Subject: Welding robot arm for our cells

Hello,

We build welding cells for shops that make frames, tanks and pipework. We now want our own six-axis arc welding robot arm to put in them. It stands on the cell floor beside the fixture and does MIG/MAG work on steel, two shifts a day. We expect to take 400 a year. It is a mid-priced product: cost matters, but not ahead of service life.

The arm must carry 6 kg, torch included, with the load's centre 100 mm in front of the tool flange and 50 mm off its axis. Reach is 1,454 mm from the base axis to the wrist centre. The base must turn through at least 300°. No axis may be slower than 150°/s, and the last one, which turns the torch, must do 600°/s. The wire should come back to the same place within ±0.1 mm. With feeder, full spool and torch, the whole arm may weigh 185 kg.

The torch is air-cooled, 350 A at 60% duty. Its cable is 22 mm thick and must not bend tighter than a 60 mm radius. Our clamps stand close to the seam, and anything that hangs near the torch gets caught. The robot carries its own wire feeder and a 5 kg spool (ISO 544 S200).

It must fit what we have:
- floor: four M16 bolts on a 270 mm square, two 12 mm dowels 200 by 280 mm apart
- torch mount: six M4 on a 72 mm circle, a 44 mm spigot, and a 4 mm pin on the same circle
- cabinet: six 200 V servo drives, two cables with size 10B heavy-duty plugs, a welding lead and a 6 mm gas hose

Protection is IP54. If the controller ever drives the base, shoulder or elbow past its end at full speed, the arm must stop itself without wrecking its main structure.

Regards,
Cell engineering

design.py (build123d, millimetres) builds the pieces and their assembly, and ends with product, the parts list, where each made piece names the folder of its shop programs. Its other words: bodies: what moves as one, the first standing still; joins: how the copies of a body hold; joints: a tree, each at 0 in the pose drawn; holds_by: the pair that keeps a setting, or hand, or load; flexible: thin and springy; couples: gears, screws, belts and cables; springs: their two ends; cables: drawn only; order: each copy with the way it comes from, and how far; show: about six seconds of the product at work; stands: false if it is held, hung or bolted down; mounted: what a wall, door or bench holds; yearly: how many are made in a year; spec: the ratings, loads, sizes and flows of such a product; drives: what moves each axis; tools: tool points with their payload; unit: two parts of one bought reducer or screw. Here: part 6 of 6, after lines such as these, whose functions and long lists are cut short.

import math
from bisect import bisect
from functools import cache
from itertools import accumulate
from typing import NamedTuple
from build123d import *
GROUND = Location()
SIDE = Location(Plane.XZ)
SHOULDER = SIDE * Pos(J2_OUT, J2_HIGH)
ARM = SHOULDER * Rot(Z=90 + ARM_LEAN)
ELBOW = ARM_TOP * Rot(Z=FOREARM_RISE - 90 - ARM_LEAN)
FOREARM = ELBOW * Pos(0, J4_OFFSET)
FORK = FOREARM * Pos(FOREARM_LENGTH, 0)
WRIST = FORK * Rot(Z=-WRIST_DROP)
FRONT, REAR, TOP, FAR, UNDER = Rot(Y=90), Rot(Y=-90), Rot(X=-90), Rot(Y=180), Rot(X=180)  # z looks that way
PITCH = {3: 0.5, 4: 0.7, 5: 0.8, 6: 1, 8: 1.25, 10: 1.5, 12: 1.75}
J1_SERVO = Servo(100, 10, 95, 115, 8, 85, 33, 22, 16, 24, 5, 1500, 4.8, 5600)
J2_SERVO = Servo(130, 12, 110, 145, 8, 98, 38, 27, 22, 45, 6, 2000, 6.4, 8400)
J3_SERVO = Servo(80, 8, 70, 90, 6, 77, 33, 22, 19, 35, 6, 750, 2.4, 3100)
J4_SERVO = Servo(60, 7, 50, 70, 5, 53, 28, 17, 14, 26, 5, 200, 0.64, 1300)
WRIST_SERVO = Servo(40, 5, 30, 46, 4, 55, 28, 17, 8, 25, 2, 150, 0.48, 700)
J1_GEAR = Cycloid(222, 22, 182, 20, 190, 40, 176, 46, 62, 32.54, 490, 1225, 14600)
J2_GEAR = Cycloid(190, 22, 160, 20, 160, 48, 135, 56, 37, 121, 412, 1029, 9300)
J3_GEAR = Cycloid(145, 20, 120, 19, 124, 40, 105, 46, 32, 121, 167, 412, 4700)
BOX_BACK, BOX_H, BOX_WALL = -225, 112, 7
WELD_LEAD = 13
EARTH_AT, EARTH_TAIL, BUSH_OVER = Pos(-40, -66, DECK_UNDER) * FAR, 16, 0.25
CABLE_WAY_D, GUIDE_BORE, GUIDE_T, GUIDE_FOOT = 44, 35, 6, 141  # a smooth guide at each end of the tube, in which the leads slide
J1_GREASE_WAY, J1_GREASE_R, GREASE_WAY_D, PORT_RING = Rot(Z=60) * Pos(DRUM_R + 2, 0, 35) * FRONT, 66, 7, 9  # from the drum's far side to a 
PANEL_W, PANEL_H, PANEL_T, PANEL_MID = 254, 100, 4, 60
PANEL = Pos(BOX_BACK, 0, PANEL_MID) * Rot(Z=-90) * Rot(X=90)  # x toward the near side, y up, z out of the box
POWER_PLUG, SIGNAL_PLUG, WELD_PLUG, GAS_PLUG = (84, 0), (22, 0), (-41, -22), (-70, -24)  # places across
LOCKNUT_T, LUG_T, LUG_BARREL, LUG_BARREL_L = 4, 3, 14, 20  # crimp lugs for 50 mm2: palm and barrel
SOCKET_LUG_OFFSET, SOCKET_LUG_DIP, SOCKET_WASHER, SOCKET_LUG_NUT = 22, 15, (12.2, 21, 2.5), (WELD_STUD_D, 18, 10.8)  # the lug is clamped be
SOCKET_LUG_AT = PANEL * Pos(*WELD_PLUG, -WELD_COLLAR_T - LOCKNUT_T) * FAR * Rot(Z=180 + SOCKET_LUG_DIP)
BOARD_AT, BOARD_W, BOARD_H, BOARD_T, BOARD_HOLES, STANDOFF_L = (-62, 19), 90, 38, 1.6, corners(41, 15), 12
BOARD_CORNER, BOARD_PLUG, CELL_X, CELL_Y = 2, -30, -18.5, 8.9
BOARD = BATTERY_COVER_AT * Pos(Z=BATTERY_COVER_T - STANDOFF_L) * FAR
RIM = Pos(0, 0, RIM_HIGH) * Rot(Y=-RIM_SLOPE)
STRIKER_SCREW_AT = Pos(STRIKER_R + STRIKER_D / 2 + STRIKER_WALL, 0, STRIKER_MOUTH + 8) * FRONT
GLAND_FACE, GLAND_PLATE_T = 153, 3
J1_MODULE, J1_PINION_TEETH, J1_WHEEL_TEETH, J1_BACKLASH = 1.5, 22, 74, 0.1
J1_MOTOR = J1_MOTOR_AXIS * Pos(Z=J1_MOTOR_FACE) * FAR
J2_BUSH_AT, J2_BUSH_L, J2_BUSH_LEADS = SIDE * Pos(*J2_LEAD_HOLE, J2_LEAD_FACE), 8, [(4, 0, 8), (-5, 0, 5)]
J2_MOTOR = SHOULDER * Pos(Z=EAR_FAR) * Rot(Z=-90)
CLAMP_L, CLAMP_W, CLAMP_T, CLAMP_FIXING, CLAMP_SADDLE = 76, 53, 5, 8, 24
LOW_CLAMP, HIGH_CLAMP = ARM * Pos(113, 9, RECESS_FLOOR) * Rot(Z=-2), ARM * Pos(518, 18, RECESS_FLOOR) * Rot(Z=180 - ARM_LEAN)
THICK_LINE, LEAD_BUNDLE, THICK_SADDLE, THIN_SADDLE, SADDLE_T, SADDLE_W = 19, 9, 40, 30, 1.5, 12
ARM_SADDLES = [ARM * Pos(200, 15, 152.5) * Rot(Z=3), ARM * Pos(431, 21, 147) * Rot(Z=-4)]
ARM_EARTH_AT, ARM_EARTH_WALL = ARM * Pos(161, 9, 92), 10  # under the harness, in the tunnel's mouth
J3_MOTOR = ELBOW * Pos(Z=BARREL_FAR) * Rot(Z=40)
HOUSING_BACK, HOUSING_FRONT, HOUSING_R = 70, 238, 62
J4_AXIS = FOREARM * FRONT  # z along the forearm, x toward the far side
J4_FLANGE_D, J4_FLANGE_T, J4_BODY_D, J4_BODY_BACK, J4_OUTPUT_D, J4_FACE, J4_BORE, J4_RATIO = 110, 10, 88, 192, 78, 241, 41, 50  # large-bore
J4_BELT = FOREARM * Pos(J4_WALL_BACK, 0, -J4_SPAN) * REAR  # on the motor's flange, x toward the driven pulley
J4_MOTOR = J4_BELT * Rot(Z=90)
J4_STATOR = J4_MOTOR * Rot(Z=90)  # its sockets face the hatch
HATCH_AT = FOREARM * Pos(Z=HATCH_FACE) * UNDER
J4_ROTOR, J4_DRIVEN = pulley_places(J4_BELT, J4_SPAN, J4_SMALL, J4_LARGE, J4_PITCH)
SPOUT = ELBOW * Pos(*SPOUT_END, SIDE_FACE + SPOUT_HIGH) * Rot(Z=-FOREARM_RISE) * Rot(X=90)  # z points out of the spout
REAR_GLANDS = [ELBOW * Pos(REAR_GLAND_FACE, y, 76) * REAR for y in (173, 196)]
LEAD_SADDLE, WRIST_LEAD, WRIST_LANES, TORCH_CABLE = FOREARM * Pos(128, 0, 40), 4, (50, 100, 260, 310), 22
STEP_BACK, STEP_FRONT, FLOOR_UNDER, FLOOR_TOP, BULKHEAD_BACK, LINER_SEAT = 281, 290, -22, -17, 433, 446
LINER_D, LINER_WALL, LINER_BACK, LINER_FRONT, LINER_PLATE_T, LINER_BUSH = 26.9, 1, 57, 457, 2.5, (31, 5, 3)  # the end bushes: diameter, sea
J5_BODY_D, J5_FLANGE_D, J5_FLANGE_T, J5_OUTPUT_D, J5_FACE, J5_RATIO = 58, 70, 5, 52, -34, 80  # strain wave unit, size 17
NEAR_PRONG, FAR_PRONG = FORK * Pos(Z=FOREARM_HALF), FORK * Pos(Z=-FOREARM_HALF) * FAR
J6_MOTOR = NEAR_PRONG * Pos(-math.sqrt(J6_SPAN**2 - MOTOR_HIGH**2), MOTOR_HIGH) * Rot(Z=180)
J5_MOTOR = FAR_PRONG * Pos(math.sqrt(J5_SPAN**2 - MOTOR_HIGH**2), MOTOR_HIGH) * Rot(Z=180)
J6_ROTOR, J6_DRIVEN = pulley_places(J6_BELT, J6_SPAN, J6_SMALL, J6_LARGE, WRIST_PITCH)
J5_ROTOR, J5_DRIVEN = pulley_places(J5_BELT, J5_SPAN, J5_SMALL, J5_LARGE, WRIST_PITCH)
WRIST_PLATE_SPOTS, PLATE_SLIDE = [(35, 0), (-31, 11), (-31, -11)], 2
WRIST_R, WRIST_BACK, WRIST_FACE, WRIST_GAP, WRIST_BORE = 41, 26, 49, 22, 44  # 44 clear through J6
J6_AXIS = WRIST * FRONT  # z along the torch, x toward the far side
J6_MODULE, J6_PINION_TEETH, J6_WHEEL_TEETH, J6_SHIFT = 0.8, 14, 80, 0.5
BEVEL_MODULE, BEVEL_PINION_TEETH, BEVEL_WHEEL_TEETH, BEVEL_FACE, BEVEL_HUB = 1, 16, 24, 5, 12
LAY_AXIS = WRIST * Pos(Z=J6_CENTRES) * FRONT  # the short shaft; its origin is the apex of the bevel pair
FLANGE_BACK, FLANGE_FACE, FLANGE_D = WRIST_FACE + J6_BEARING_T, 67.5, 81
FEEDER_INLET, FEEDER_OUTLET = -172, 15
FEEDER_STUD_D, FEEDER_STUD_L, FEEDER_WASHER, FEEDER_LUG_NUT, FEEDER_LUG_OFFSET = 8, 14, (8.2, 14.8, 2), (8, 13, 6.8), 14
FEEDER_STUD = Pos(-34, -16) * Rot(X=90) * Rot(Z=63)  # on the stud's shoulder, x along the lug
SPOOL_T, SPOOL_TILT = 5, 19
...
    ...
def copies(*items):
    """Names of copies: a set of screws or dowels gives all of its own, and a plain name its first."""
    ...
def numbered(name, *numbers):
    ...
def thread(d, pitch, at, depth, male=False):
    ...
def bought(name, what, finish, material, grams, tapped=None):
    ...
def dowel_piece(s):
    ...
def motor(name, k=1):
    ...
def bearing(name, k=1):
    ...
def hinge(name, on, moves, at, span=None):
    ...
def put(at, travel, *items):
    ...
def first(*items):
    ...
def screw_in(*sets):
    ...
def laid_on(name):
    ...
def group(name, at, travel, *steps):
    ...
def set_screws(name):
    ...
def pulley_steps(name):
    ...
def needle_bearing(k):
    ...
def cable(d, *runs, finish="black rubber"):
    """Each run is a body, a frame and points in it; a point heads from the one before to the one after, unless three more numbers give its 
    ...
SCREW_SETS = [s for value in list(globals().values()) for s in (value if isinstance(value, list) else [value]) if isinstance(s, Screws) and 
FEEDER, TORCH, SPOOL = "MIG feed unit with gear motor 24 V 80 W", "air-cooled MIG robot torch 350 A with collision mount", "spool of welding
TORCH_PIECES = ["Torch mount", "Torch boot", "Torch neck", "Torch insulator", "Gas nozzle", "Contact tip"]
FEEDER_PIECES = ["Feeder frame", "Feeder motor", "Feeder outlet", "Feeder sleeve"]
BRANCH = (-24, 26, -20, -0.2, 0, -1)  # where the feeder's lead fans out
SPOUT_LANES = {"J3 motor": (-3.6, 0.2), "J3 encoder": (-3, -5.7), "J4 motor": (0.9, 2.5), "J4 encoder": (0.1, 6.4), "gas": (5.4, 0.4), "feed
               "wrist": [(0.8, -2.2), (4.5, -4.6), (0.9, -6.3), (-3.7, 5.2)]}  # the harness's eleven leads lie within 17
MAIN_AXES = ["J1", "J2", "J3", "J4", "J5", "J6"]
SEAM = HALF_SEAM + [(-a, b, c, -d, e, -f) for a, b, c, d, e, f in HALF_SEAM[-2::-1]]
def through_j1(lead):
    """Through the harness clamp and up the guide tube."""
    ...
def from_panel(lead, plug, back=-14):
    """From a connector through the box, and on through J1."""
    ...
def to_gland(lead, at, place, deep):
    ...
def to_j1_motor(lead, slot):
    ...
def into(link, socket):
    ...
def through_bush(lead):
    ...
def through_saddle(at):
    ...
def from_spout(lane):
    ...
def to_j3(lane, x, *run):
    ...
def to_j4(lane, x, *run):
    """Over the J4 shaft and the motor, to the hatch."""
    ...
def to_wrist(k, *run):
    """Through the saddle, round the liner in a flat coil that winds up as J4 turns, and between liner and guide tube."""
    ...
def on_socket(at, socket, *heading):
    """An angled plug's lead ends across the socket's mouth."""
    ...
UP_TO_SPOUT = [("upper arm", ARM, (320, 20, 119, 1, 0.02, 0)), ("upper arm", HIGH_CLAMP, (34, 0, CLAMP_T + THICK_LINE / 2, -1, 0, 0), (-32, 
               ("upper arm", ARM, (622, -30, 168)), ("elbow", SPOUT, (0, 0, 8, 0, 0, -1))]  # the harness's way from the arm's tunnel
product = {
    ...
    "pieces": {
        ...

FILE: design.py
        **bought("Flanged gland", "flanged conduit gland 19", "nickel", "aluminium", 35), **bought("Torch cable grommet", f"wiper grommet for a {GROMMET_HOLE} mm hole, 4 mm panel, nbr", "black rubber", "rubber NBR", 5),
        **bought("J2 lead bush", "slit two-cable bush 28", "black rubber", "rubber", 3), **bought("J3 lead bush", "slit two-cable bush 23", "black rubber", "rubber", 2),
        **bought("Harness clamp", "strain-relief cable clamp for eight cables, 130 C", "black plastic", "PA6-GF30", 13), **bought("J1 lead clamp", "strain-relief cable clamp for two cables", "black plastic", "PA6", 3),
        **bought("Cable guide", f"cable bush {CABLE_WAY_D} x {GUIDE_BORE} x {GUIDE_T}, rounded, heat-stabilised nylon 66, 125 C", "white plastic", "PA66", 3.5),
        **bought("Harness saddle", "two-hole saddle clip 19", "zinc steel", "steel", 11), **bought("Line saddle", f"two-hole saddle clip {WELD_LEAD}, silicone-lined", "zinc steel", "steel", 8),
        **bought("Lead saddle", f"two-hole saddle clip {LEAD_BUNDLE}, plastic-coated", "zinc steel", "steel", 7),
        **bought("Torch mount", TORCH, "#2c2c2e paint", "aluminium", 520), **bought("Torch boot", TORCH, "#2c2c2e plastic", "PA6", 180), **bought("Torch neck", TORCH, "#2c2c2e paint", "copper", 260),
        **bought("Torch insulator", TORCH, "#f59a1e plastic", "bakelite", 6), **bought("Gas nozzle", TORCH, "chrome", "copper", 35), **bought("Contact tip", TORCH, "copper", "copper", 20),
        **bought("Feeder frame", FEEDER, "#a9a9a9 paint", "aluminium", 1400), **bought("Feeder motor", FEEDER, "#8e8e90 paint", "steel", 1700),
        **bought("Feeder outlet", FEEDER, "black plastic", "brass", 140, [thread(FEEDER_STUD_D, PITCH[FEEDER_STUD_D], FEEDER_STUD * Pos(Z=FEEDER_STUD_L), FEEDER_STUD_L - 1, male=True)]),
        **bought("Feeder sleeve", FEEDER, "nickel", "brass", 110), **bought("Gas valve", "solenoid gas valve 24 V 5 W", "#3a3a3c plastic", "brass", 150),
        **bought("Wire spool", SPOOL, "#3a3a3c plastic", "PS", 280), **bought("Welding wire", SPOOL, "copper", "steel", 5000),
        **bought("Brake felt", "self-adhesive felt washer 31 x 76 x 3", "grey felt", "felt", 3), **bought("Brake washer", "shim washer DIN 988 30 x 42 x 1", "steel", "steel", 5),
        **bought("Brake nut", f"self-locking slotted nut M{HUB_D} x {FINE_PITCH}", "zinc steel", "steel", 60, [thread(HUB_D, FINE_PITCH, Pos(Z=BRAKE_NUT[1]), BRAKE_NUT[1])]),
        **bought("Spool nut", f"nylon lock nut M{SPOOL_CARRIER_D} x {FINE_PITCH}", "black plastic", "PA6", 10, [thread(SPOOL_CARRIER_D, FINE_PITCH, Pos(Z=SPOOL_NUT[1]), SPOOL_NUT[1])]),
        **bought("Cover pin", f"knurled self-clinching pilot pin {COVER_PIN_D} x {COVER_PIN_L}", "zinc steel", "steel", 4.4), **bought("Wire eyelet", "flanged ceramic wire guide eyelet 14 x 10", "white plastic", "ceramic", 3),
        **bought("Spool knob", "six-lobe hand knob 50 with M10 x 20 stud", "black plastic", "PA6", 45, [thread(SPOOL_KNOB.d, PITCH[SPOOL_KNOB.d], GROUND, SPOOL_KNOB.length, male=True)]),
        "Standoff": {"bought": f"STANDOFF M3x{STANDOFF_L}"}, "Set screw": {"bought": f"ISO4026 M{SET_SCREW[0]}x{SET_SCREW[1]}"}, "Torch dowel": {"bought": f"ISO2338 {TORCH_DOWEL_D}x{TORCH_DOWEL_L}"},
        **{s.name: {"bought": f"{s.standard} M{s.d}x{s.length}", "finish": "zinc steel"} for s in SCREW_SETS},
        **{name: piece for sets in DOWELS.values() for s in sets for name, piece in dowel_piece(s).items()},
    },
    "bodies": {
        "base": ["Base-1"],
        "turret": copies("Turret", "J1 stop pin", "Stop pin screw", "J1 reducer case", J1_CASE, "J1 O-ring", "J1 seal", "Cable guide-2", "J1 lead clamp", J1_LEAD_SCREWS, *DOWELS["Turret"], *motor("J1 motor"), J1_MOTOR_SCREWS, "Dust cover", COVER_SCREWS, "Gland plate", GLAND_PLATE_SCREWS,
                         "Welding line gland", "Gland nut", "Flanged gland", THICK_GLAND_SCREWS, "J2 lead bush", "Zero plate", ZERO_SCREWS, "J2 reducer case", J2_CASE, "J2 O-ring", "J2 seal",
                         *motor("J2 motor"), J2_MOTOR_SCREWS, *numbered("Grease plug", 1, 2), "J1 motor O-ring", "Wire grommet", "Wire eyelet", "Spool bracket", SPOOL_BRACKET_SCREWS, "Hub plate", "Spool hub", HUB_SCREWS,
                         "Spool back plate", "Cover pin", "Brake felt", "Brake washer", "Brake spring", "Brake nut", "Spool cover", "Spool knob", "Conduit coupling", "Coupling nut"),
        "upper arm": copies("Upper arm", "J2 reducer carrier", J2_LARGE, J2_SMALL, "J2 stop pin", "Stop pin", "Stop pad", "J3 stop pad", "J2 output O-ring", "J3 output O-ring", "Arm cap", *numbered("Clamp plate", 1, 2), *CLAMP_SCREWS,
                            *numbered("Harness saddle", 1, 2, 3, 4), *THICK_SADDLE_SCREWS, *numbered("Line saddle", 1, 2), *THIN_SADDLE_SCREWS, *numbered("Grease plug", 4, 5), "J3 reducer carrier", J3_CARRIER,
                            *DOWELS["Upper arm"], "Earth terminal-2", ARM_EARTH_SCREW),
        "elbow": copies("Elbow housing", "J3 reducer case", J3_CASE, "J3 O-ring", "J3 seal", *motor("J3 motor"), J3_MOTOR_SCREWS, "Grease plug-6", "J3 lead bush", "Lead saddle", LEAD_SADDLE_SCREWS, "Side cover", SIDE_COVER_SCREWS,
                        "Rear cover", REAR_COVER_SCREWS, "Torch cable grommet", "Feeder lead gland", "Blind gland", "J4 motor plate", J4_PLATE_SCREWS, *motor("J4 motor"), J4_MOTOR_SCREWS, "J4 belt",
                        "J4 bearing outer ring", "J4 snap ring", "J4 reducer case", J4_CASE, "Feeder bracket", BRACKET_SCREWS, "Gas valve", VALVE_SCREWS, *FEEDER_PIECES, FEEDER_SCREWS, *numbered("Feeder nut", 1, 2, 3, 4),
                        *DOWELS["Elbow housing"], "Spout seal", "Spout gland", "Hatch cover", HATCH_SCREWS, "Feeder lug", "Feeder lug washer", "Feeder lug nut"),

        "forearm": copies("Forearm", "J4 reducer output", J4_OUTPUT, "J4 guide tube", "J4 tube O-ring", "Forearm bush", "Near cover", "Far cover", *FOREARM_COVER_SCREWS, *numbered("Wrist motor plate", 1, 2), *WRIST_PLATE_SCREWS,
                          *motor("Wrist motor"), *motor("Wrist motor", 2), J5_MOTOR_SCREWS, J6_MOTOR_SCREWS, "J5 belt", "J6 belt", "J5 reducer case", *PRONG_SCREWS, "Bearing carrier", "J5 seal", "Fork bearing outer ring",
                          "Wave washer", "J4 lead guard", *DOWELS["Forearm"], *numbered("Access plug", 1, 2), "Torch cable liner", "Liner plate", LINER_SCREWS, *numbered("Liner bush", 1, 2)),
        "wrist": copies("Wrist body", "J5 reducer output", J5_OUTPUT, "Bevel shim", "Trunnion", TRUNNION_SCREWS, "Fork bearing inner ring", *numbered("Small bearing outer ring", 1, 2),
                        *numbered("Needle bearing cup", 1, 2), *numbered("Needle bearing cage", 1, 2), *numbered("Circlip", 1, 2), *DOWELS["Wrist body"], "Wrist cap", "J6 seal", "J6 bearing outer ring", J6_RING),
        "flange": copies("Tool flange", "J6 wheel", "J6 bearing inner ring", FLANGE_SCREWS, "Torch dowel", *TORCH_PIECES, TORCH_SCREWS),
        "J1 input": copies("J1 reducer input", "J1 centre wheel", J1_WHEEL_SCREWS),
        "J1 rotor": copies("J1 motor rotor", "J1 pinion", "J1 pinion washer", J1_END_SCREW),
        "J2 rotor": copies("J2 motor rotor", "J2 reducer input", "Sealing washer-1", J2_END_SCREW),
        "J3 rotor": copies("J3 motor rotor", "J3 reducer input", "Sealing washer-2", J3_END_SCREW),
        "J4 input": copies("J4 wave generator", "J4 pulley shaft", J4_INPUT, "J4 bearing inner ring", "J4 circlip"),
        "J4 rotor": copies("J4 motor rotor", "J4 motor pulley", *set_screws("J4 motor pulley")),
        "J5 input": copies("J5 wave generator", "J5 input pulley", *set_screws("J5 input pulley")),
        "J5 rotor": copies("Wrist motor rotor-1", "J5 motor pulley", *set_screws("J5 motor pulley")),
        "J6 short shaft": copies("J6 pinion shaft", "Bevel wheel", BEVEL_SCREW, "Small bearing inner ring-1"),
        "J6 input": copies("Bevel pinion", "J6 input pulley", *set_screws("J6 input pulley"), "Pulley key", "Pulley spacer", "Small bearing inner ring-2"),
        "J6 rotor": copies("Wrist motor rotor-2", "J6 motor pulley", *set_screws("J6 motor pulley")),
        "spool": copies("Spool carrier", DRIVE_SCREW, "Wire spool", "Welding wire", "Spool nut"),
    },
    # The standoffs and the cover pin are self-clinching. The 608 bearings' K7 seats and the dowels' m6 are drawn at their nominal sizes
    # Cover rims, plates, motor flanges and the bearing carrier's flange are closed with liquid gasket, which is not drawn
    "joins": [[*copies("Brake felt", "Spool hub"), "glue"], [*copies("Torch cable liner", "Liner plate"), "weld"]] + [[*copies(a, b), "press"] for a, b in [
        *[(name, "Battery cover") for name in numbered("Standoff", 1, 2, 3, 4)], ("J1 seal", "Turret"), ("J2 seal", "Turret"), ("J2 lead bush", "Turret"), ("Arm cap", "Upper arm"),
        ("Cable guide-1", "Base"), ("Cable guide-2", "Turret"), ("J3 seal", "Elbow housing"), ("J3 lead bush", "Elbow housing"), ("J4 bearing inner ring", "J4 pulley shaft"),
        ("Fork bearing inner ring", "Trunnion"), ("J5 seal", "Bearing carrier"), ("Wrist cap", "Wrist body"), ("J6 seal", "Wrist body"), ("Torch dowel", "Tool flange"), ("Bevel wheel", "J6 pinion shaft"), ("Pulley key", "Bevel pinion"),
        ("Forearm bush", "Forearm"), ("Cover pin", "Spool back plate"), ("Wire eyelet", "Wire grommet"), ("Stop pad", "J2 stop pin"), ("J3 stop pad", "Stop pin"),
        ("J2 stop pin", "Upper arm"), ("Stop pin", "Upper arm"), *[(name, "Torch cable liner") for name in numbered("Liner bush", 1, 2)],
        *[(f"{ring}-{k + 1}", seat) for k, seat in enumerate(["Wrist body", "Trunnion"]) for ring in ("Small bearing outer ring", "Needle bearing cup")],
        *[(f"Small bearing inner ring-{k + 1}", shaft) for k, shaft in enumerate(["J6 pinion shaft", "Bevel pinion"])],
        *[(name, link) for link, sets in DOWELS.items() for name in copies(*sets)]]],
    "joints": [
        # Ranges count from the pose as drawn. J1, J2 and J3 meet hard stops just past both ends; the wrist's ends are limits in the controller.
        hinge("J1", "base", "turret", GROUND, [-167, 167]),
        hinge("J2", "turret", "upper arm", SHOULDER, [-165, 80]),
        hinge("J3", "upper arm", "elbow", ELBOW, [-90, 140]),
        hinge("J4", "elbow", "forearm", J4_AXIS, [-190, 190]),
        hinge("J5", "forearm", "wrist", FORK, [-79, 156]),
        hinge("J6", "wrist", "flange", J6_AXIS, [-210, 210]),
        hinge("J1 input", "turret", "J1 input", J1_WHEEL_AT), hinge("J1 rotor", "turret", "J1 rotor", J1_MOTOR * UNDER),
        hinge("J2 rotor", "turret", "J2 rotor", J2_MOTOR), hinge("J3 rotor", "elbow", "J3 rotor", J3_MOTOR),
        hinge("J4 input", "elbow", "J4 input", J4_DRIVEN), hinge("J4 rotor", "elbow", "J4 rotor", J4_ROTOR),
        hinge("J5 input", "forearm", "J5 input", J5_DRIVEN), hinge("J5 rotor", "forearm", "J5 rotor", J5_ROTOR),
        hinge("J6 short shaft", "wrist", "J6 short shaft", LAY_AXIS), hinge("J6 input", "wrist", "J6 input", J6_DRIVEN), hinge("J6 rotor", "forearm", "J6 rotor", J6_ROTOR),
        {**hinge("spool", "turret", "spool", SPOOL_AXIS), "holds_by": ["Brake felt-1", "Spool carrier-1"]},
    ],
    "springs": [{"copy": "Brake spring-1", "from": ["turret", spot(SPOOL_AXIS, 0, 0, SPRING_AT + SPRING_FITTED)], "to": ["turret", spot(SPOOL_AXIS, 0, 0, SPRING_AT)]}],
    "couples": [
        # The J6 belt and bevel pair lie on the J5 axis, so J5 also turns the J6 motor, and the controller takes that out; the couples follow J6 alone
        {"follows": "J1 input", "drive": "J1", "ratio": -J1_GEAR.ratio, "between": copies("J1 reducer input", "J1 reducer carrier"), "unit": True},
        {"follows": "J1 rotor", "drive": "J1 input", "ratio": -J1_WHEEL_TEETH / J1_PINION_TEETH, "between": copies("J1 pinion", "J1 centre wheel")},
        {"follows": "J2 rotor", "drive": "J2", "ratio": J2_GEAR.ratio, "between": copies("J2 reducer input", "J2 reducer carrier"), "unit": True},
        {"follows": "J3 rotor", "drive": "J3", "ratio": -J3_GEAR.ratio, "between": copies("J3 reducer input", "J3 reducer carrier"), "unit": True},
        {"follows": "J4 input", "drive": "J4", "ratio": J4_RATIO, "between": copies("J4 wave generator", "J4 reducer output"), "unit": True},
        {"follows": "J4 rotor", "drive": "J4 input", "between": copies("J4 motor pulley", "J4 pulley shaft"), "belt": "J4 belt-1"},
        {"follows": "J5 input", "drive": "J5", "ratio": J5_RATIO, "between": copies("J5 wave generator", "J5 reducer output"), "unit": True},
        {"follows": "J5 rotor", "drive": "J5 input", "between": copies("J5 motor pulley", "J5 input pulley"), "belt": "J5 belt-1"},
        {"follows": "J6 short shaft", "drive": "J6", "ratio": -J6_WHEEL_TEETH / J6_PINION_TEETH, "between": copies("J6 pinion shaft", "J6 wheel")},
        {"follows": "J6 input", "drive": "J6 short shaft", "ratio": -BEVEL_WHEEL_TEETH / BEVEL_PINION_TEETH, "between": copies("Bevel pinion", "Bevel wheel")},
        {"follows": "J6 rotor", "drive": "J6 input", "between": copies("J6 motor pulley", "J6 input pulley"), "belt": "J6 belt-1"},
    ],
    "drives": [
        {"joint": "J1", "by": copies("J1 motor stator", "J1 motor rotor"), "rated": 420, "peak": J1_GEAR.peak, "speed": 169, "brake": True},
        {"joint": "J2", "by": copies("J2 motor stator", "J2 motor rotor"), "rated": J2_GEAR.rated, "peak": J2_GEAR.peak, "speed": 169, "brake": True},
        {"joint": "J3", "by": copies("J3 motor stator", "J3 motor rotor"), "rated": J3_GEAR.rated, "peak": J3_GEAR.peak, "speed": 169, "brake": True},
        {"joint": "J4", "by": copies("J4 motor stator", "J4 motor rotor"), "rated": 26, "peak": 47, "speed": 301, "brake": True},
        {"joint": "J5", "by": ["Wrist motor stator-1", "Wrist motor rotor-1"], "rated": 22, "peak": 43, "speed": 220, "brake": True},
        {"joint": "J6", "by": ["Wrist motor stator-2", "Wrist motor rotor-2"], "rated": 11, "peak": 20, "speed": 743, "brake": True, "with": "J5"},  # the peak is the drive's current limit
    ],
    "tools": [{"on": "Tool flange-1", "at": spot(J6_AXIS, 0, 0, FLANGE_FACE), "payload_kg": 6}],  # the torch counts toward the payload
    # The cabinet holds the main switch, the breakers, the six servo drives with their overload trips, the stop button and its contactors; its two cables end at the panel connectors.
    # Motor rail: 200 V three-phase from each drive, at peak 25 A (J1), 34 A (J2), 13 A (J3), 5 A (J4) and 4 A (J5, J6).
    # Power connector, three modules: two of 3 x 40 A + 4 x 10 A and one of 8 x 16 A. J1 and J2 take the 40 A contacts and J3 three of 16 A; J4 to J6, the feeder and the valve take the other 13.
    # Earth: a green wire joins the power connector's frame to a screw of its own on the base, and another runs in the harness from the earth cores' splice behind the side cover to a screw in the upper arm; each motor lead earths the link that its motor is on.
    # Brake rail: 24 V, 3 A in all, fused in the cabinet. Each brake has its own pair and its own release button there, which works without drive power; the stop button opens the contactors and drops all six.
    # Encoder rail: 5 V, 0.15 A each, with a serial pair to each drive; the battery board adds 3.6 V to keep the turn counts.
    # Signal connector, 42 x 10 A: 24 contacts for the encoders, 12 for the brakes and 2 for the collision switch.
    # J1 and J2 have leads of their own. J3 to J6, the feeder motor (24 V, 4 A), the gas valve (24 V, 0.2 A), the collision switch and the gas share the harness up the arm, which fans out behind the side cover.
    # The leads have thin-wall ETFE cores and bear 360 degrees of twist a metre; 470 to 660 of each lies free at J1, and 530 to 660 at J4. Their plugs are pinned on once they are drawn in.
    # Gas goes from the bulkhead through the valve into the torch cable. The blind gland closes a spare way.
    # Welding current, 350 A at 60%: one unbroken 50 mm2 lead of 180 C silicone cable, at an estimated 120 C where it lies free, from a lug on the insulated socket through the turret's gland to a lug on the feeder's stud.
    # It goes on through the torch cable to the tip, and returns through the work.
    # The leads that lie against it in the clamp and through J1 have sheaths for 150 C, and the gas tube there is of fluoropolymer.
    # The torch cable is held only at the feeder and the torch: its 730 take the turns of J4 and J6, whose sum the controller keeps within 210 degrees, at 290 degrees a metre, and its bow in the fork gives the length for J5's whole range.
    "cables": [
        cable(*from_panel("J1 motor", (POWER_PLUG[0] + 9, -22)), *to_j1_motor("J1 motor", 0), ("turret", GROUND, (-100, 65, 177, 0, 0, 1), (-100, 64, 190, 0, 0, 1)), into("turret", J1_MOTOR * power_socket(J1_SERVO))),
        cable(*from_panel("J1 encoder", (SIGNAL_PLUG[0] + 9, -20)), *to_j1_motor("J1 encoder", 1), ("turret", GROUND, (-90, 56, 168, 0, 0, 1), (-84, 56, 240)), into("turret", J1_MOTOR * encoder_socket(J1_SERVO))),
        cable(*from_panel("J2 motor", (POWER_PLUG[0], -12)), ("turret", GROUND, (24, -40, 230), (84, -32, 234)), through_bush(J2_BUSH_LEADS[0]),
              ("turret", GROUND, (156, 172, 255), (178, 137, 262)), into("turret", J2_MOTOR * power_socket(J2_SERVO))),
        cable(*from_panel("J2 encoder", (SIGNAL_PLUG[0], -20)), ("turret", GROUND, (32, -28, 226), (80, -20, 234)), through_bush(J2_BUSH_LEADS[1]),
              ("turret", GROUND, (126, 182, 268), (164, 192, 302)), into("turret", J2_MOTOR * encoder_socket(J2_SERVO))),
        cable(*from_panel("arm motors", (POWER_PLUG[0] - 9, -22)), *to_gland("arm motors", THICK_GLAND_AT, (-4.2, 0), GLAND_PLATE_T)),
        cable(*from_panel("arm signals", (SIGNAL_PLUG[0] - 9, -20)), *to_gland("arm signals", THICK_GLAND_AT, (4.6, 2.2), GLAND_PLATE_T)),
        cable(*from_panel("gas", GAS_PLUG, PANEL_T - FITTING_THREAD), *to_gland("gas", THICK_GLAND_AT, (2.6, -5), GLAND_PLATE_T), finish="blue plastic"),
        cable(4, ("base", GROUND, (BOX_BACK + 14, -POWER_PLUG[0], 31, 1, 0.4, -0.2), (-150, -52, 20, 1, 0, 0), (-104, -52, 20, 1, -0.1, 0)), ("base", EARTH_AT, (EARTH_TAIL, 0, 2.2, -1, 0, 0)), finish="green plastic"),
        cable(3, ("upper arm", ARM_EARTH_AT, (EARTH_TAIL, 0, 2.2, 1, 0, 0)), *UP_TO_SPOUT, from_spout(SPOUT_LANES["earth"]), finish="green plastic"),
        cable(3, ("base", BOARD, (BOARD_PLUG, 0, BOARD_T + 6, 0, 0, 1)), ("base", GROUND, (-188, 52, 76, 0, 1, 0), (-188, 92, 76, 0, 1, 0), (-174, 106, 82, 1, 0, 0.4), (-160, 92, 88, 0, -1, 0), (-168, 30, 88), (-176, 2, 84, -0.3, -1, 0),
                                                                                      (BOX_BACK + 14, -SIGNAL_PLUG[0] + 6, 78, -1, 0, 0))),
        cable(WELD_LEAD, ("base", SOCKET_LUG_AT, (SOCKET_LUG_OFFSET, 0, LUG_T + LUG_BARREL_L, 0, 0, 1)), ("base", GROUND, (-146, 21, 23, 1, 0.03, -0.14)), *through_j1("welding"),
              *to_gland("welding", THIN_GLAND_AT, (0, 0), FITTING_THREAD), ("turret", THIN_GLAND_AT, (0, 0, 24, 0, 0, 1)), ("turret", GROUND, (-62, -252, 226), (-5, -290, 279)),
              ("upper arm", ARM, (20, 64, 266), (101, 37, 204)), through_saddle(ARM_SADDLES[0]), ("upper arm", ARM, (330, 21, 157.5)), through_saddle(ARM_SADDLES[1]),
              ("upper arm", ARM, (509, 15, 155), (590, 9, 154)), ("elbow", FEEDER_AT, (-2, -99, 136), (2, -50, 92)),
              ("elbow", FEEDER_LUG_AT, (FEEDER_LUG_OFFSET + LUG_BARREL_L, 0, LUG_BARREL / 2 + 0.5, -1, 0, 0))),
        cable(THICK_LINE, ("turret", THICK_GLAND_AT, (0, 0, -GLAND_PLATE_T, 0, 0, 1), (0, 0, 20, 0, 0, 1)), ("turret", GROUND, (5, -260, 235), (76, -236, 307)),
              ("upper arm", LOW_CLAMP, (-42, 0, CLAMP_T + THICK_LINE / 2, 1, 0, 0), (34, 0, CLAMP_T + THICK_LINE / 2, 1, 0, 0)), *UP_TO_SPOUT, from_spout((0, 0))),
        cable(6, *to_j3(SPOUT_LANES["J3 motor"], -4), into("elbow", J3_MOTOR * power_socket(J3_SERVO))),
        cable(4, *to_j3(SPOUT_LANES["J3 encoder"], 4, (90, 56, -110)), into("elbow", J3_MOTOR * encoder_socket(J3_SERVO))),
        cable(4, *to_j4(SPOUT_LANES["J4 motor"], -3, (169, 203, -110, 0, 0, -1), on_socket(ELBOW, J4_STATOR * power_socket(J4_SERVO), 0, -1, 0))),
        cable(4, *to_j4(SPOUT_LANES["J4 encoder"], 3, (190, 204, -78, 1, 0, -0.5), (216, 198, -106), on_socket(ELBOW, J4_STATOR * encoder_socket(J4_SERVO), 0, -1, 0))),
        cable(WRIST_LEAD, *to_wrist(0), into("forearm", J6_MOTOR * power_socket(WRIST_SERVO))),
        cable(WRIST_LEAD, *to_wrist(1), into("forearm", J6_MOTOR * encoder_socket(WRIST_SERVO))),
        cable(WRIST_LEAD, *to_wrist(2, (310, -10, -22, 1, 0, 0), (395, 0, -22, 1, 0, 0), on_socket(FOREARM, J5_MOTOR * power_socket(WRIST_SERVO), 0, 1, 0))),
        cable(WRIST_LEAD, *to_wrist(3, (320, -6, 24, 1, 0, 0), (392, 0, 28, 1, 0, 0), on_socket(FOREARM, J5_MOTOR * encoder_socket(WRIST_SERVO), 0, 1, 0))),
        cable(6, from_spout(SPOUT_LANES["gas"]), ("elbow", ELBOW, (156, 146, 100), (152, 168, 82)), ("elbow", REAR_GLANDS[0], (0, -2, -28, 0, 0, 1), (0, -2, -8, 0, 0, 1)), finish="blue plastic"),
        cable(4, from_spout(SPOUT_LANES["feeder"]), ("elbow", ELBOW, (160, 150, 100), (154, 174, 82)), ("elbow", REAR_GLANDS[0], (0, 3, -28, 0, 0, 1), (0, 3, -8, 0, 0, 1))),
        cable(10, ("elbow", REAR_GLANDS[0], (0, 0, -8, 0, 0, 1), (0, 0, 14, 0, 0, 1)), ("elbow", FEEDER_AT, (20, 11, 68), (-22, 18, 28), BRANCH, (-56, 18, -50, -1, -0.3, 0))),
        cable(6, ("elbow", FEEDER_AT, BRANCH, (-12, 8, -56), (6, -36, -56)), ("elbow", VALVE_AT, (VALVE_PORT[0], 12, -10, 0, 0, 1)), finish="blue plastic"),
        cable(3, ("elbow", FEEDER_AT, BRANCH, (-6, 8, -38), (6, -18, -28)), ("elbow", VALVE_AT, (6, 40, -9, 0, 0, 1))),
        cable(3, ("elbow", FEEDER_AT, BRANCH, (-36, 14, -34), (-42, 0, -14, 0, 0, 1))),
        cable(6, ("elbow", VALVE_AT, (VALVE_PORT[0], VALVE_PORT[1], -10, 0, 0, -1), (-10, 44, -36)), ("elbow", FEEDER_AT, (-30, -4, -13, 0, 0.3, 1)), finish="blue plastic"),
        cable(TORCH_CABLE, ("elbow", FEEDER_AT, (FEEDER_OUTLET, 0, 0, 1, 0, 0), (HOUSING_BACK + 10, 0, 0, 1, 0, 0)), ("forearm", FOREARM, (300, 0, 0, 1, 0, 0), (LINER_FRONT + LINER_BUSH[2], 0, 0, 1, 0, 0), (576, 32, 0, 1, 0, 0)),
              ("wrist", WRIST, (WRIST_FACE, 0, 0, 1, 0, 0)), ("flange", TORCH_AT, (10, 0, 0, 1, 0, 0))),
        cable(13, ("turret", COUPLING, (0, 0, COUPLING_HIGH, 0, 0, 1)), ("turret", GROUND, (-229, 216, 562), (-276, 226, 591), (-331, 250, 568), (-434, 305, 480), (-498, 340, 433), (-547, 350, 416), (-578, 335, 460)),
              ("upper arm", GROUND, (-567, 275, 583), (-506, 195, 733), (-429, 128, 849)), ("elbow", FEEDER_AT, (-354, -39, -36), (-255, -9, -10), (FEEDER_INLET, 0, 0, 1, 0, 0))),
        cable(1.2, ("turret", SPOOL_MOUNT, (-COIL_R + 1, -12, -SPOOL_T - SPOOL_FOOT - SPOOL_W / 2)), ("turret", WIRE_GROMMET_AT, (0, 0, 0)), ("turret", COUPLING, (0, 0, -12, 0, 0, 1)), finish="copper"),
    ],
    "order": [
        first("Base"), put(GROUND, 160, "Cable guide-1", J1_CARRIER_DOWEL, "Grease port O-ring"), put(GROUND, 160, "J1 guide tube"), laid_on("J1 tube O-ring"), put(J1_GREASE_WAY, 20, "Grease plug-3"),
        *group("turret", GROUND, 150, first("Turret"), put(UNDER, 80, "J1 seal", J1_CASE_DOWEL, "J1 stop pin"), put(STRIKER_SCREW_AT, 30, "Stop pin screw"), put(GROUND, 200, "Grease plug-1"),
               *group("J1 reducer", UNDER, 80, first("J1 reducer case", "J1 reducer carrier", "J1 reducer input"), laid_on("J1 O-ring"), put(GROUND, 20, "J1 centre wheel"), *screw_in(J1_WHEEL_SCREWS)),
               *screw_in(J1_CASE)),
        *screw_in(J1_CARRIER), put(UNDER, 40, "Earth terminal"), *screw_in(EARTH_SCREW),
        put(GROUND, 200, "Cable guide-2", "J1 lead clamp", "J1 motor O-ring"), *screw_in(J1_LEAD_SCREWS),
        *group("J1 motor", GROUND, 200, first(*motor("J1 motor"), "J1 motor rotor"), put(UNDER, 30, "J1 pinion"), put(UNDER, 20, "J1 pinion washer"), *screw_in(J1_END_SCREW)),
        *screw_in(J1_MOTOR_SCREWS),
        put(SIDE, 60, J2_CASE_DOWEL), *group("J2 reducer", SIDE, 90, first("J2 reducer case", "J2 reducer carrier"), laid_on("J2 O-ring")), *screw_in(J2_CASE),
        put(SIDE * FAR, 30, "J2 seal"), put(SIDE * FAR, 30, "Grease plug-2"), put(SIDE * FAR, 30, "J2 lead bush"), put(SIDE, 20, "Zero plate"), *screw_in(ZERO_SCREWS),
        *group("J2 motor", SIDE * FAR, 150, first(*motor("J2 motor"), "J2 motor rotor"), put(SIDE, 50, "J2 reducer input"), put(SIDE, 20, "Sealing washer-1"), *screw_in(J2_END_SCREW)), *screw_in(J2_MOTOR_SCREWS),
        *group("upper arm", SIDE, 60, first("Upper arm"), put(SIDE * FAR, 30, "J2 stop pin", "Stop pin", *DOWELS["Upper arm"], "J2 output O-ring", "J3 output O-ring"), put(SIDE * FAR, 20, "Stop pad", "J3 stop pad"),
               {"put": ["Earth terminal-2"], "path": [way(ARM, 0, 0, 19), way(ARM, -16, 0, 0), way(ARM, 0, 0, 50)]}, *screw_in(ARM_EARTH_SCREW),
               *group("J3 reducer", SIDE * FAR, 40, first("J3 reducer case", "J3 reducer carrier"), laid_on("J3 O-ring")), *screw_in(J3_CARRIER)),
        *screw_in(J2_LARGE, J2_SMALL), put(SIDE, 50, *numbered("Grease plug", 4, 5)),

        *group("elbow", SIDE * FAR, 130, first("Elbow housing"), put(SIDE * FAR, 30, "J3 seal"), put(SIDE * FAR, 30, "Grease plug-6"), put(SIDE * FAR, 30, "J3 lead bush"), put(SIDE, 50, J3_CASE_DOWEL), put(J4_AXIS, 40, J4_CASE_DOWEL),
               # The wave generator comes loose with its reducer. The bearing is pressed on over a ring anvil under the shaft's rim, and only then does the wave generator enter the flexspline.
               # The snap ring hangs on the shaft ahead of the bearing, and is sprung into its groove through the side cover's opening.
               *group("J4 reducer", J4_AXIS, 150, first("J4 reducer case", "J4 reducer output"),
                      *group("J4 input", J4_AXIS * UNDER, 40, first("J4 wave generator"), put(J4_AXIS * UNDER, 20, "J4 pulley shaft"), *screw_in(J4_INPUT),
                             put(J4_AXIS * UNDER, 40, "J4 snap ring"), put(J4_AXIS * UNDER, 40, *bearing("J4 bearing")), put(J4_AXIS * UNDER, 40, "J4 circlip"))),
               *screw_in(J4_CASE),
               {"group": "J4 motor", "steps": [first(*motor("J4 motor"), "J4 motor rotor"), put(J4_MOTOR, 30, "J4 motor plate"), *screw_in(J4_MOTOR_SCREWS), *pulley_steps("J4 motor pulley")]},
               {"put": ["@J4 motor"], "path": [way(J4_BELT, PLATE_SLIDE, 0, 0), way(J4_MOTOR, 0, 0, 170)]},
               laid_on("J4 belt"), *screw_in(J4_PLATE_SCREWS), put(HATCH_AT, 20, "Hatch cover"), *screw_in(HATCH_SCREWS)),
        *screw_in(J3_CASE),
        *group("J3 motor", SIDE * FAR, 150, first(*motor("J3 motor"), "J3 motor rotor"), put(SIDE, 50, "J3 reducer input"), put(SIDE, 20, "Sealing washer-2"), *screw_in(J3_END_SCREW)), *screw_in(J3_MOTOR_SCREWS),
        put(SIDE, 50, "Arm cap"), *group("J4 tube", J4_AXIS, 150, first("J4 guide tube"), laid_on("J4 tube O-ring")),
        *group("forearm", J4_AXIS, 30, first("Forearm"), put(J4_AXIS * UNDER, 20, "Forearm bush", J4_OUTPUT_DOWEL), put(FAR_PRONG, 20, J5_CASE_DOWEL)), *screw_in(J4_OUTPUT),
        put(J4_AXIS, 20, *numbered("Access plug", 1, 2)), put(J4_AXIS * UNDER, 40, "J4 lead guard"),
        *group("liner", J4_AXIS, LINER_SEAT, first("Torch cable liner"), put(J4_AXIS, 20, "Liner plate"), put(J4_AXIS, 20, "Liner bush-1")), *screw_in(LINER_SCREWS),
        *group("wrist", WRIST * FRONT, 120, first("Wrist body"), put(FAR_PRONG, 20, J5_OUTPUT_DOWEL),
               *group("short shaft", LAY_AXIS * UNDER, 80, first("J6 pinion shaft"), put(LAY_AXIS * UNDER, 30, *needle_bearing(1))),
               put(LAY_AXIS * UNDER, 60, *bearing("Small bearing")), put(LAY_AXIS * UNDER, 50, "Circlip-1"), put(LAY_AXIS * UNDER, 50, "Bevel wheel"), *screw_in(BEVEL_SCREW), put(LAY_AXIS * UNDER, 20, "Wrist cap"),
               put(J6_AXIS, 30, "J6 seal"), put(J6_AXIS, 30, "J6 wheel"), put(J6_AXIS, 20, *bearing("J6 bearing")), *screw_in(J6_RING),
               *group("tool flange", J6_AXIS, 20, first("Tool flange"), put(J6_AXIS, 20, "Torch dowel")), *screw_in(FLANGE_SCREWS)),
        put(FAR_PRONG, 50, "J5 reducer case", "J5 reducer output", "J5 wave generator"), *screw_in(PRONG_SCREWS[1]),
        *[{"put": [name], "path": [way(WRIST, 0, 0, J5_OUTPUT.length + 2), way(WRIST, 0, -150, 0)]} for name in copies(J5_OUTPUT)],
        put(NEAR_PRONG, 30, "Bevel shim"),
        *group("trunnion", NEAR_PRONG, 40, first("Trunnion"), put(WRIST * UNDER, 30, *needle_bearing(2)), put(WRIST, 30, *bearing("Small bearing", 2)), put(WRIST, 30, "Circlip-2"), put(WRIST * UNDER, 60, "Bevel pinion")),
        *screw_in(TRUNNION_SCREWS), put(NEAR_PRONG, 40, *bearing("Fork bearing")), put(NEAR_PRONG, 40, "Wave washer"),
        *group("bearing carrier", NEAR_PRONG, 40, first("Bearing carrier"), put(NEAR_PRONG, 20, "J5 seal")), *screw_in(PRONG_SCREWS[0]),
        *group("J5 motor", J5_MOTOR, 120, first(*motor("Wrist motor"), "Wrist motor rotor"), put(J5_MOTOR, 30, "Wrist motor plate"), *screw_in(J5_MOTOR_SCREWS), *pulley_steps("J5 motor pulley")),
        *pulley_steps("J5 input pulley"), laid_on("J5 belt"), *screw_in(WRIST_PLATE_SCREWS[1]),
        *group("J6 motor", J6_MOTOR, 120, first(*motor("Wrist motor", 2), "Wrist motor rotor-2"), put(J6_MOTOR, 30, "Wrist motor plate-2"), *screw_in(J6_MOTOR_SCREWS), *pulley_steps("J6 motor pulley")),
        put(NEAR_PRONG, 30, "Pulley spacer"), put(PULLEY_KEY_AT, 10, "Pulley key"), *pulley_steps("J6 input pulley"), laid_on("J6 belt"), *screw_in(WRIST_PLATE_SCREWS[0]),
        put(NEAR_PRONG, 40, "Near cover"), put(FAR_PRONG, 40, "Far cover"), *screw_in(*FOREARM_COVER_SCREWS),
        *group("connector plate", PANEL, 50, first("Connector plate"), put(PANEL, 20, *numbered("Panel connector", 1, 2)), *screw_in(PLUG_SCREWS),
               put(PANEL, 20, "Socket insulator", "Gas bulkhead"), put(PANEL, 60, "Welding current socket"), put(PANEL * FAR, 40, "Socket collar", "Bulkhead nut"),
               *[put(PANEL * FAR, 30, name) for name in ("Socket nut", "Socket lug", "Socket lug washer", "Socket lug nut")]),
        *screw_in(PANEL_SCREWS), put(UNDER, 40, "Harness clamp"), *screw_in(HARNESS_SCREWS), put(UNDER, 20, "Floor plate"), *screw_in(FLOOR_PLATE_SCREWS),
        *group("battery cover", PANEL, 50, first("Battery cover"), put(PANEL, 20, *numbered("Standoff", 1, 2, 3, 4)), put(BOARD, 20, "Battery board"), *screw_in(BOARD_SCREWS)), *screw_in(BATTERY_SCREWS),
        *group("gland plate", SIDE, 30, first("Gland plate"), put(SIDE, 20, "Welding line gland", "Flanged gland"), put(SIDE * FAR, 20, "Gland nut"), *screw_in(THICK_GLAND_SCREWS)), *screw_in(GLAND_PLATE_SCREWS),
        {"put": ["Dust cover-1"], "path": [way(RIM, 0, 0, 20), way(RIM, -22, 0, 16), way(RIM, 0, 0, 10), [-280, 0, 0]]}, *screw_in(COVER_SCREWS),
        put(SIDE, 60, *numbered("Clamp plate", 1, 2)), *screw_in(*CLAMP_SCREWS), put(SIDE, 60, *numbered("Harness saddle", 1, 2, 3, 4), *numbered("Line saddle", 1, 2)), *screw_in(*THICK_SADDLE_SCREWS, *THIN_SADDLE_SCREWS),
        put(SIDE, 70, "Lead saddle"), *screw_in(LEAD_SADDLE_SCREWS), put(REAR_GLANDS[0], 20, "Feeder lead gland", "Blind gland"), put(SIDE, 30, "Side cover"), *screw_in(SIDE_COVER_SCREWS),
        put(SPOUT, 25, "Spout seal"), put(SPOUT, 15, "Spout gland"),
        *group("rear cover", J4_AXIS * UNDER, 20, first("Rear cover"), put(J4_AXIS * UNDER, 20, "Torch cable grommet")), *screw_in(REAR_COVER_SCREWS), put(J4_AXIS * UNDER, 20, "Liner bush-2"),
        {"put": ["Feeder bracket-1"], "path": [way(ELBOW, 0, 0, 2), way(ELBOW, 0, 8, 0), way(ELBOW, -150, 0, 0)]}, *screw_in(BRACKET_SCREWS),
        put(ELBOW * TOP, 20, "Gas valve"), *screw_in(VALVE_SCREWS), put(ELBOW * TOP, 60, *FEEDER_PIECES), *screw_in(FEEDER_SCREWS), put(ELBOW * TOP * UNDER, 10, *numbered("Feeder nut", 1, 2, 3, 4)),
        *[put(FEEDER_LUG_AT, FEEDER_STUD_L + 2, name) for name in ("Feeder lug", "Feeder lug washer", "Feeder lug nut")],
        *group("spool bracket", SPOOL_AXIS, 60, first("Spool bracket"), *group("back plate", SPOOL_AXIS, 20, first("Spool back plate"), put(SPOOL_AXIS * UNDER, 25, "Cover pin")),
               put(SPOOL_AXIS, 20, "Spool hub"), put(SPOOL_MOUNT, 20, "Hub plate"), *screw_in(HUB_SCREWS),
               put(COUPLING, 20, "Conduit coupling"), put(COUPLING * FAR, 20, "Coupling nut")),
        *screw_in(SPOOL_BRACKET_SCREWS), put(SPOOL_AXIS, 130, "Brake felt"), put(SPOOL_AXIS, 130, "Spool carrier"), *screw_in(DRIVE_SCREW),
        *[put(SPOOL_AXIS, 40, name) for name in ("Brake washer", "Brake spring", "Brake nut")], put(SPOOL_AXIS, 130, "Wire spool", "Welding wire"), put(SPOOL_AXIS, 50, "Spool nut"),
        *group("spool cover", SPOOL_AXIS, 130, first("Spool cover"), put(WIRE_GROMMET_AT * UNDER, 20, "Wire grommet"), put(WIRE_GROMMET_AT * UNDER, 20, "Wire eyelet")), put(SPOOL_AXIS, 30, "Spool knob"),
        put(J6_AXIS, 20, *TORCH_PIECES),
        *[{"put": [name], "path": [way(J6_AXIS, 0, 0, TORCH_SCREWS.length + 5), way(J6_AXIS, x, y, 0)]} for name, (x, y) in zip(copies(TORCH_SCREWS), TORCH_SCREWS.spots)],
    ],
    "show": [
        {"move": dict(zip(MAIN_AXES, SEAM[0])), "seconds": 1.2},
        *[{"move": dict(zip(MAIN_AXES, point)), "seconds": 0.4, "steady": True} for point in SEAM[1:]],
        {"move": dict.fromkeys(MAIN_AXES, 0), "seconds": 1.2},
    ],
    "stands": False,
    "mounted": ["Base-1"],
    "spec": {
        "grams": 165000,
        "mates": [["Base-1", "holes 270"], ["Tool flange-1", "PCD 72"]],
        "volts": 200,
        "ip": 54,
    },
}
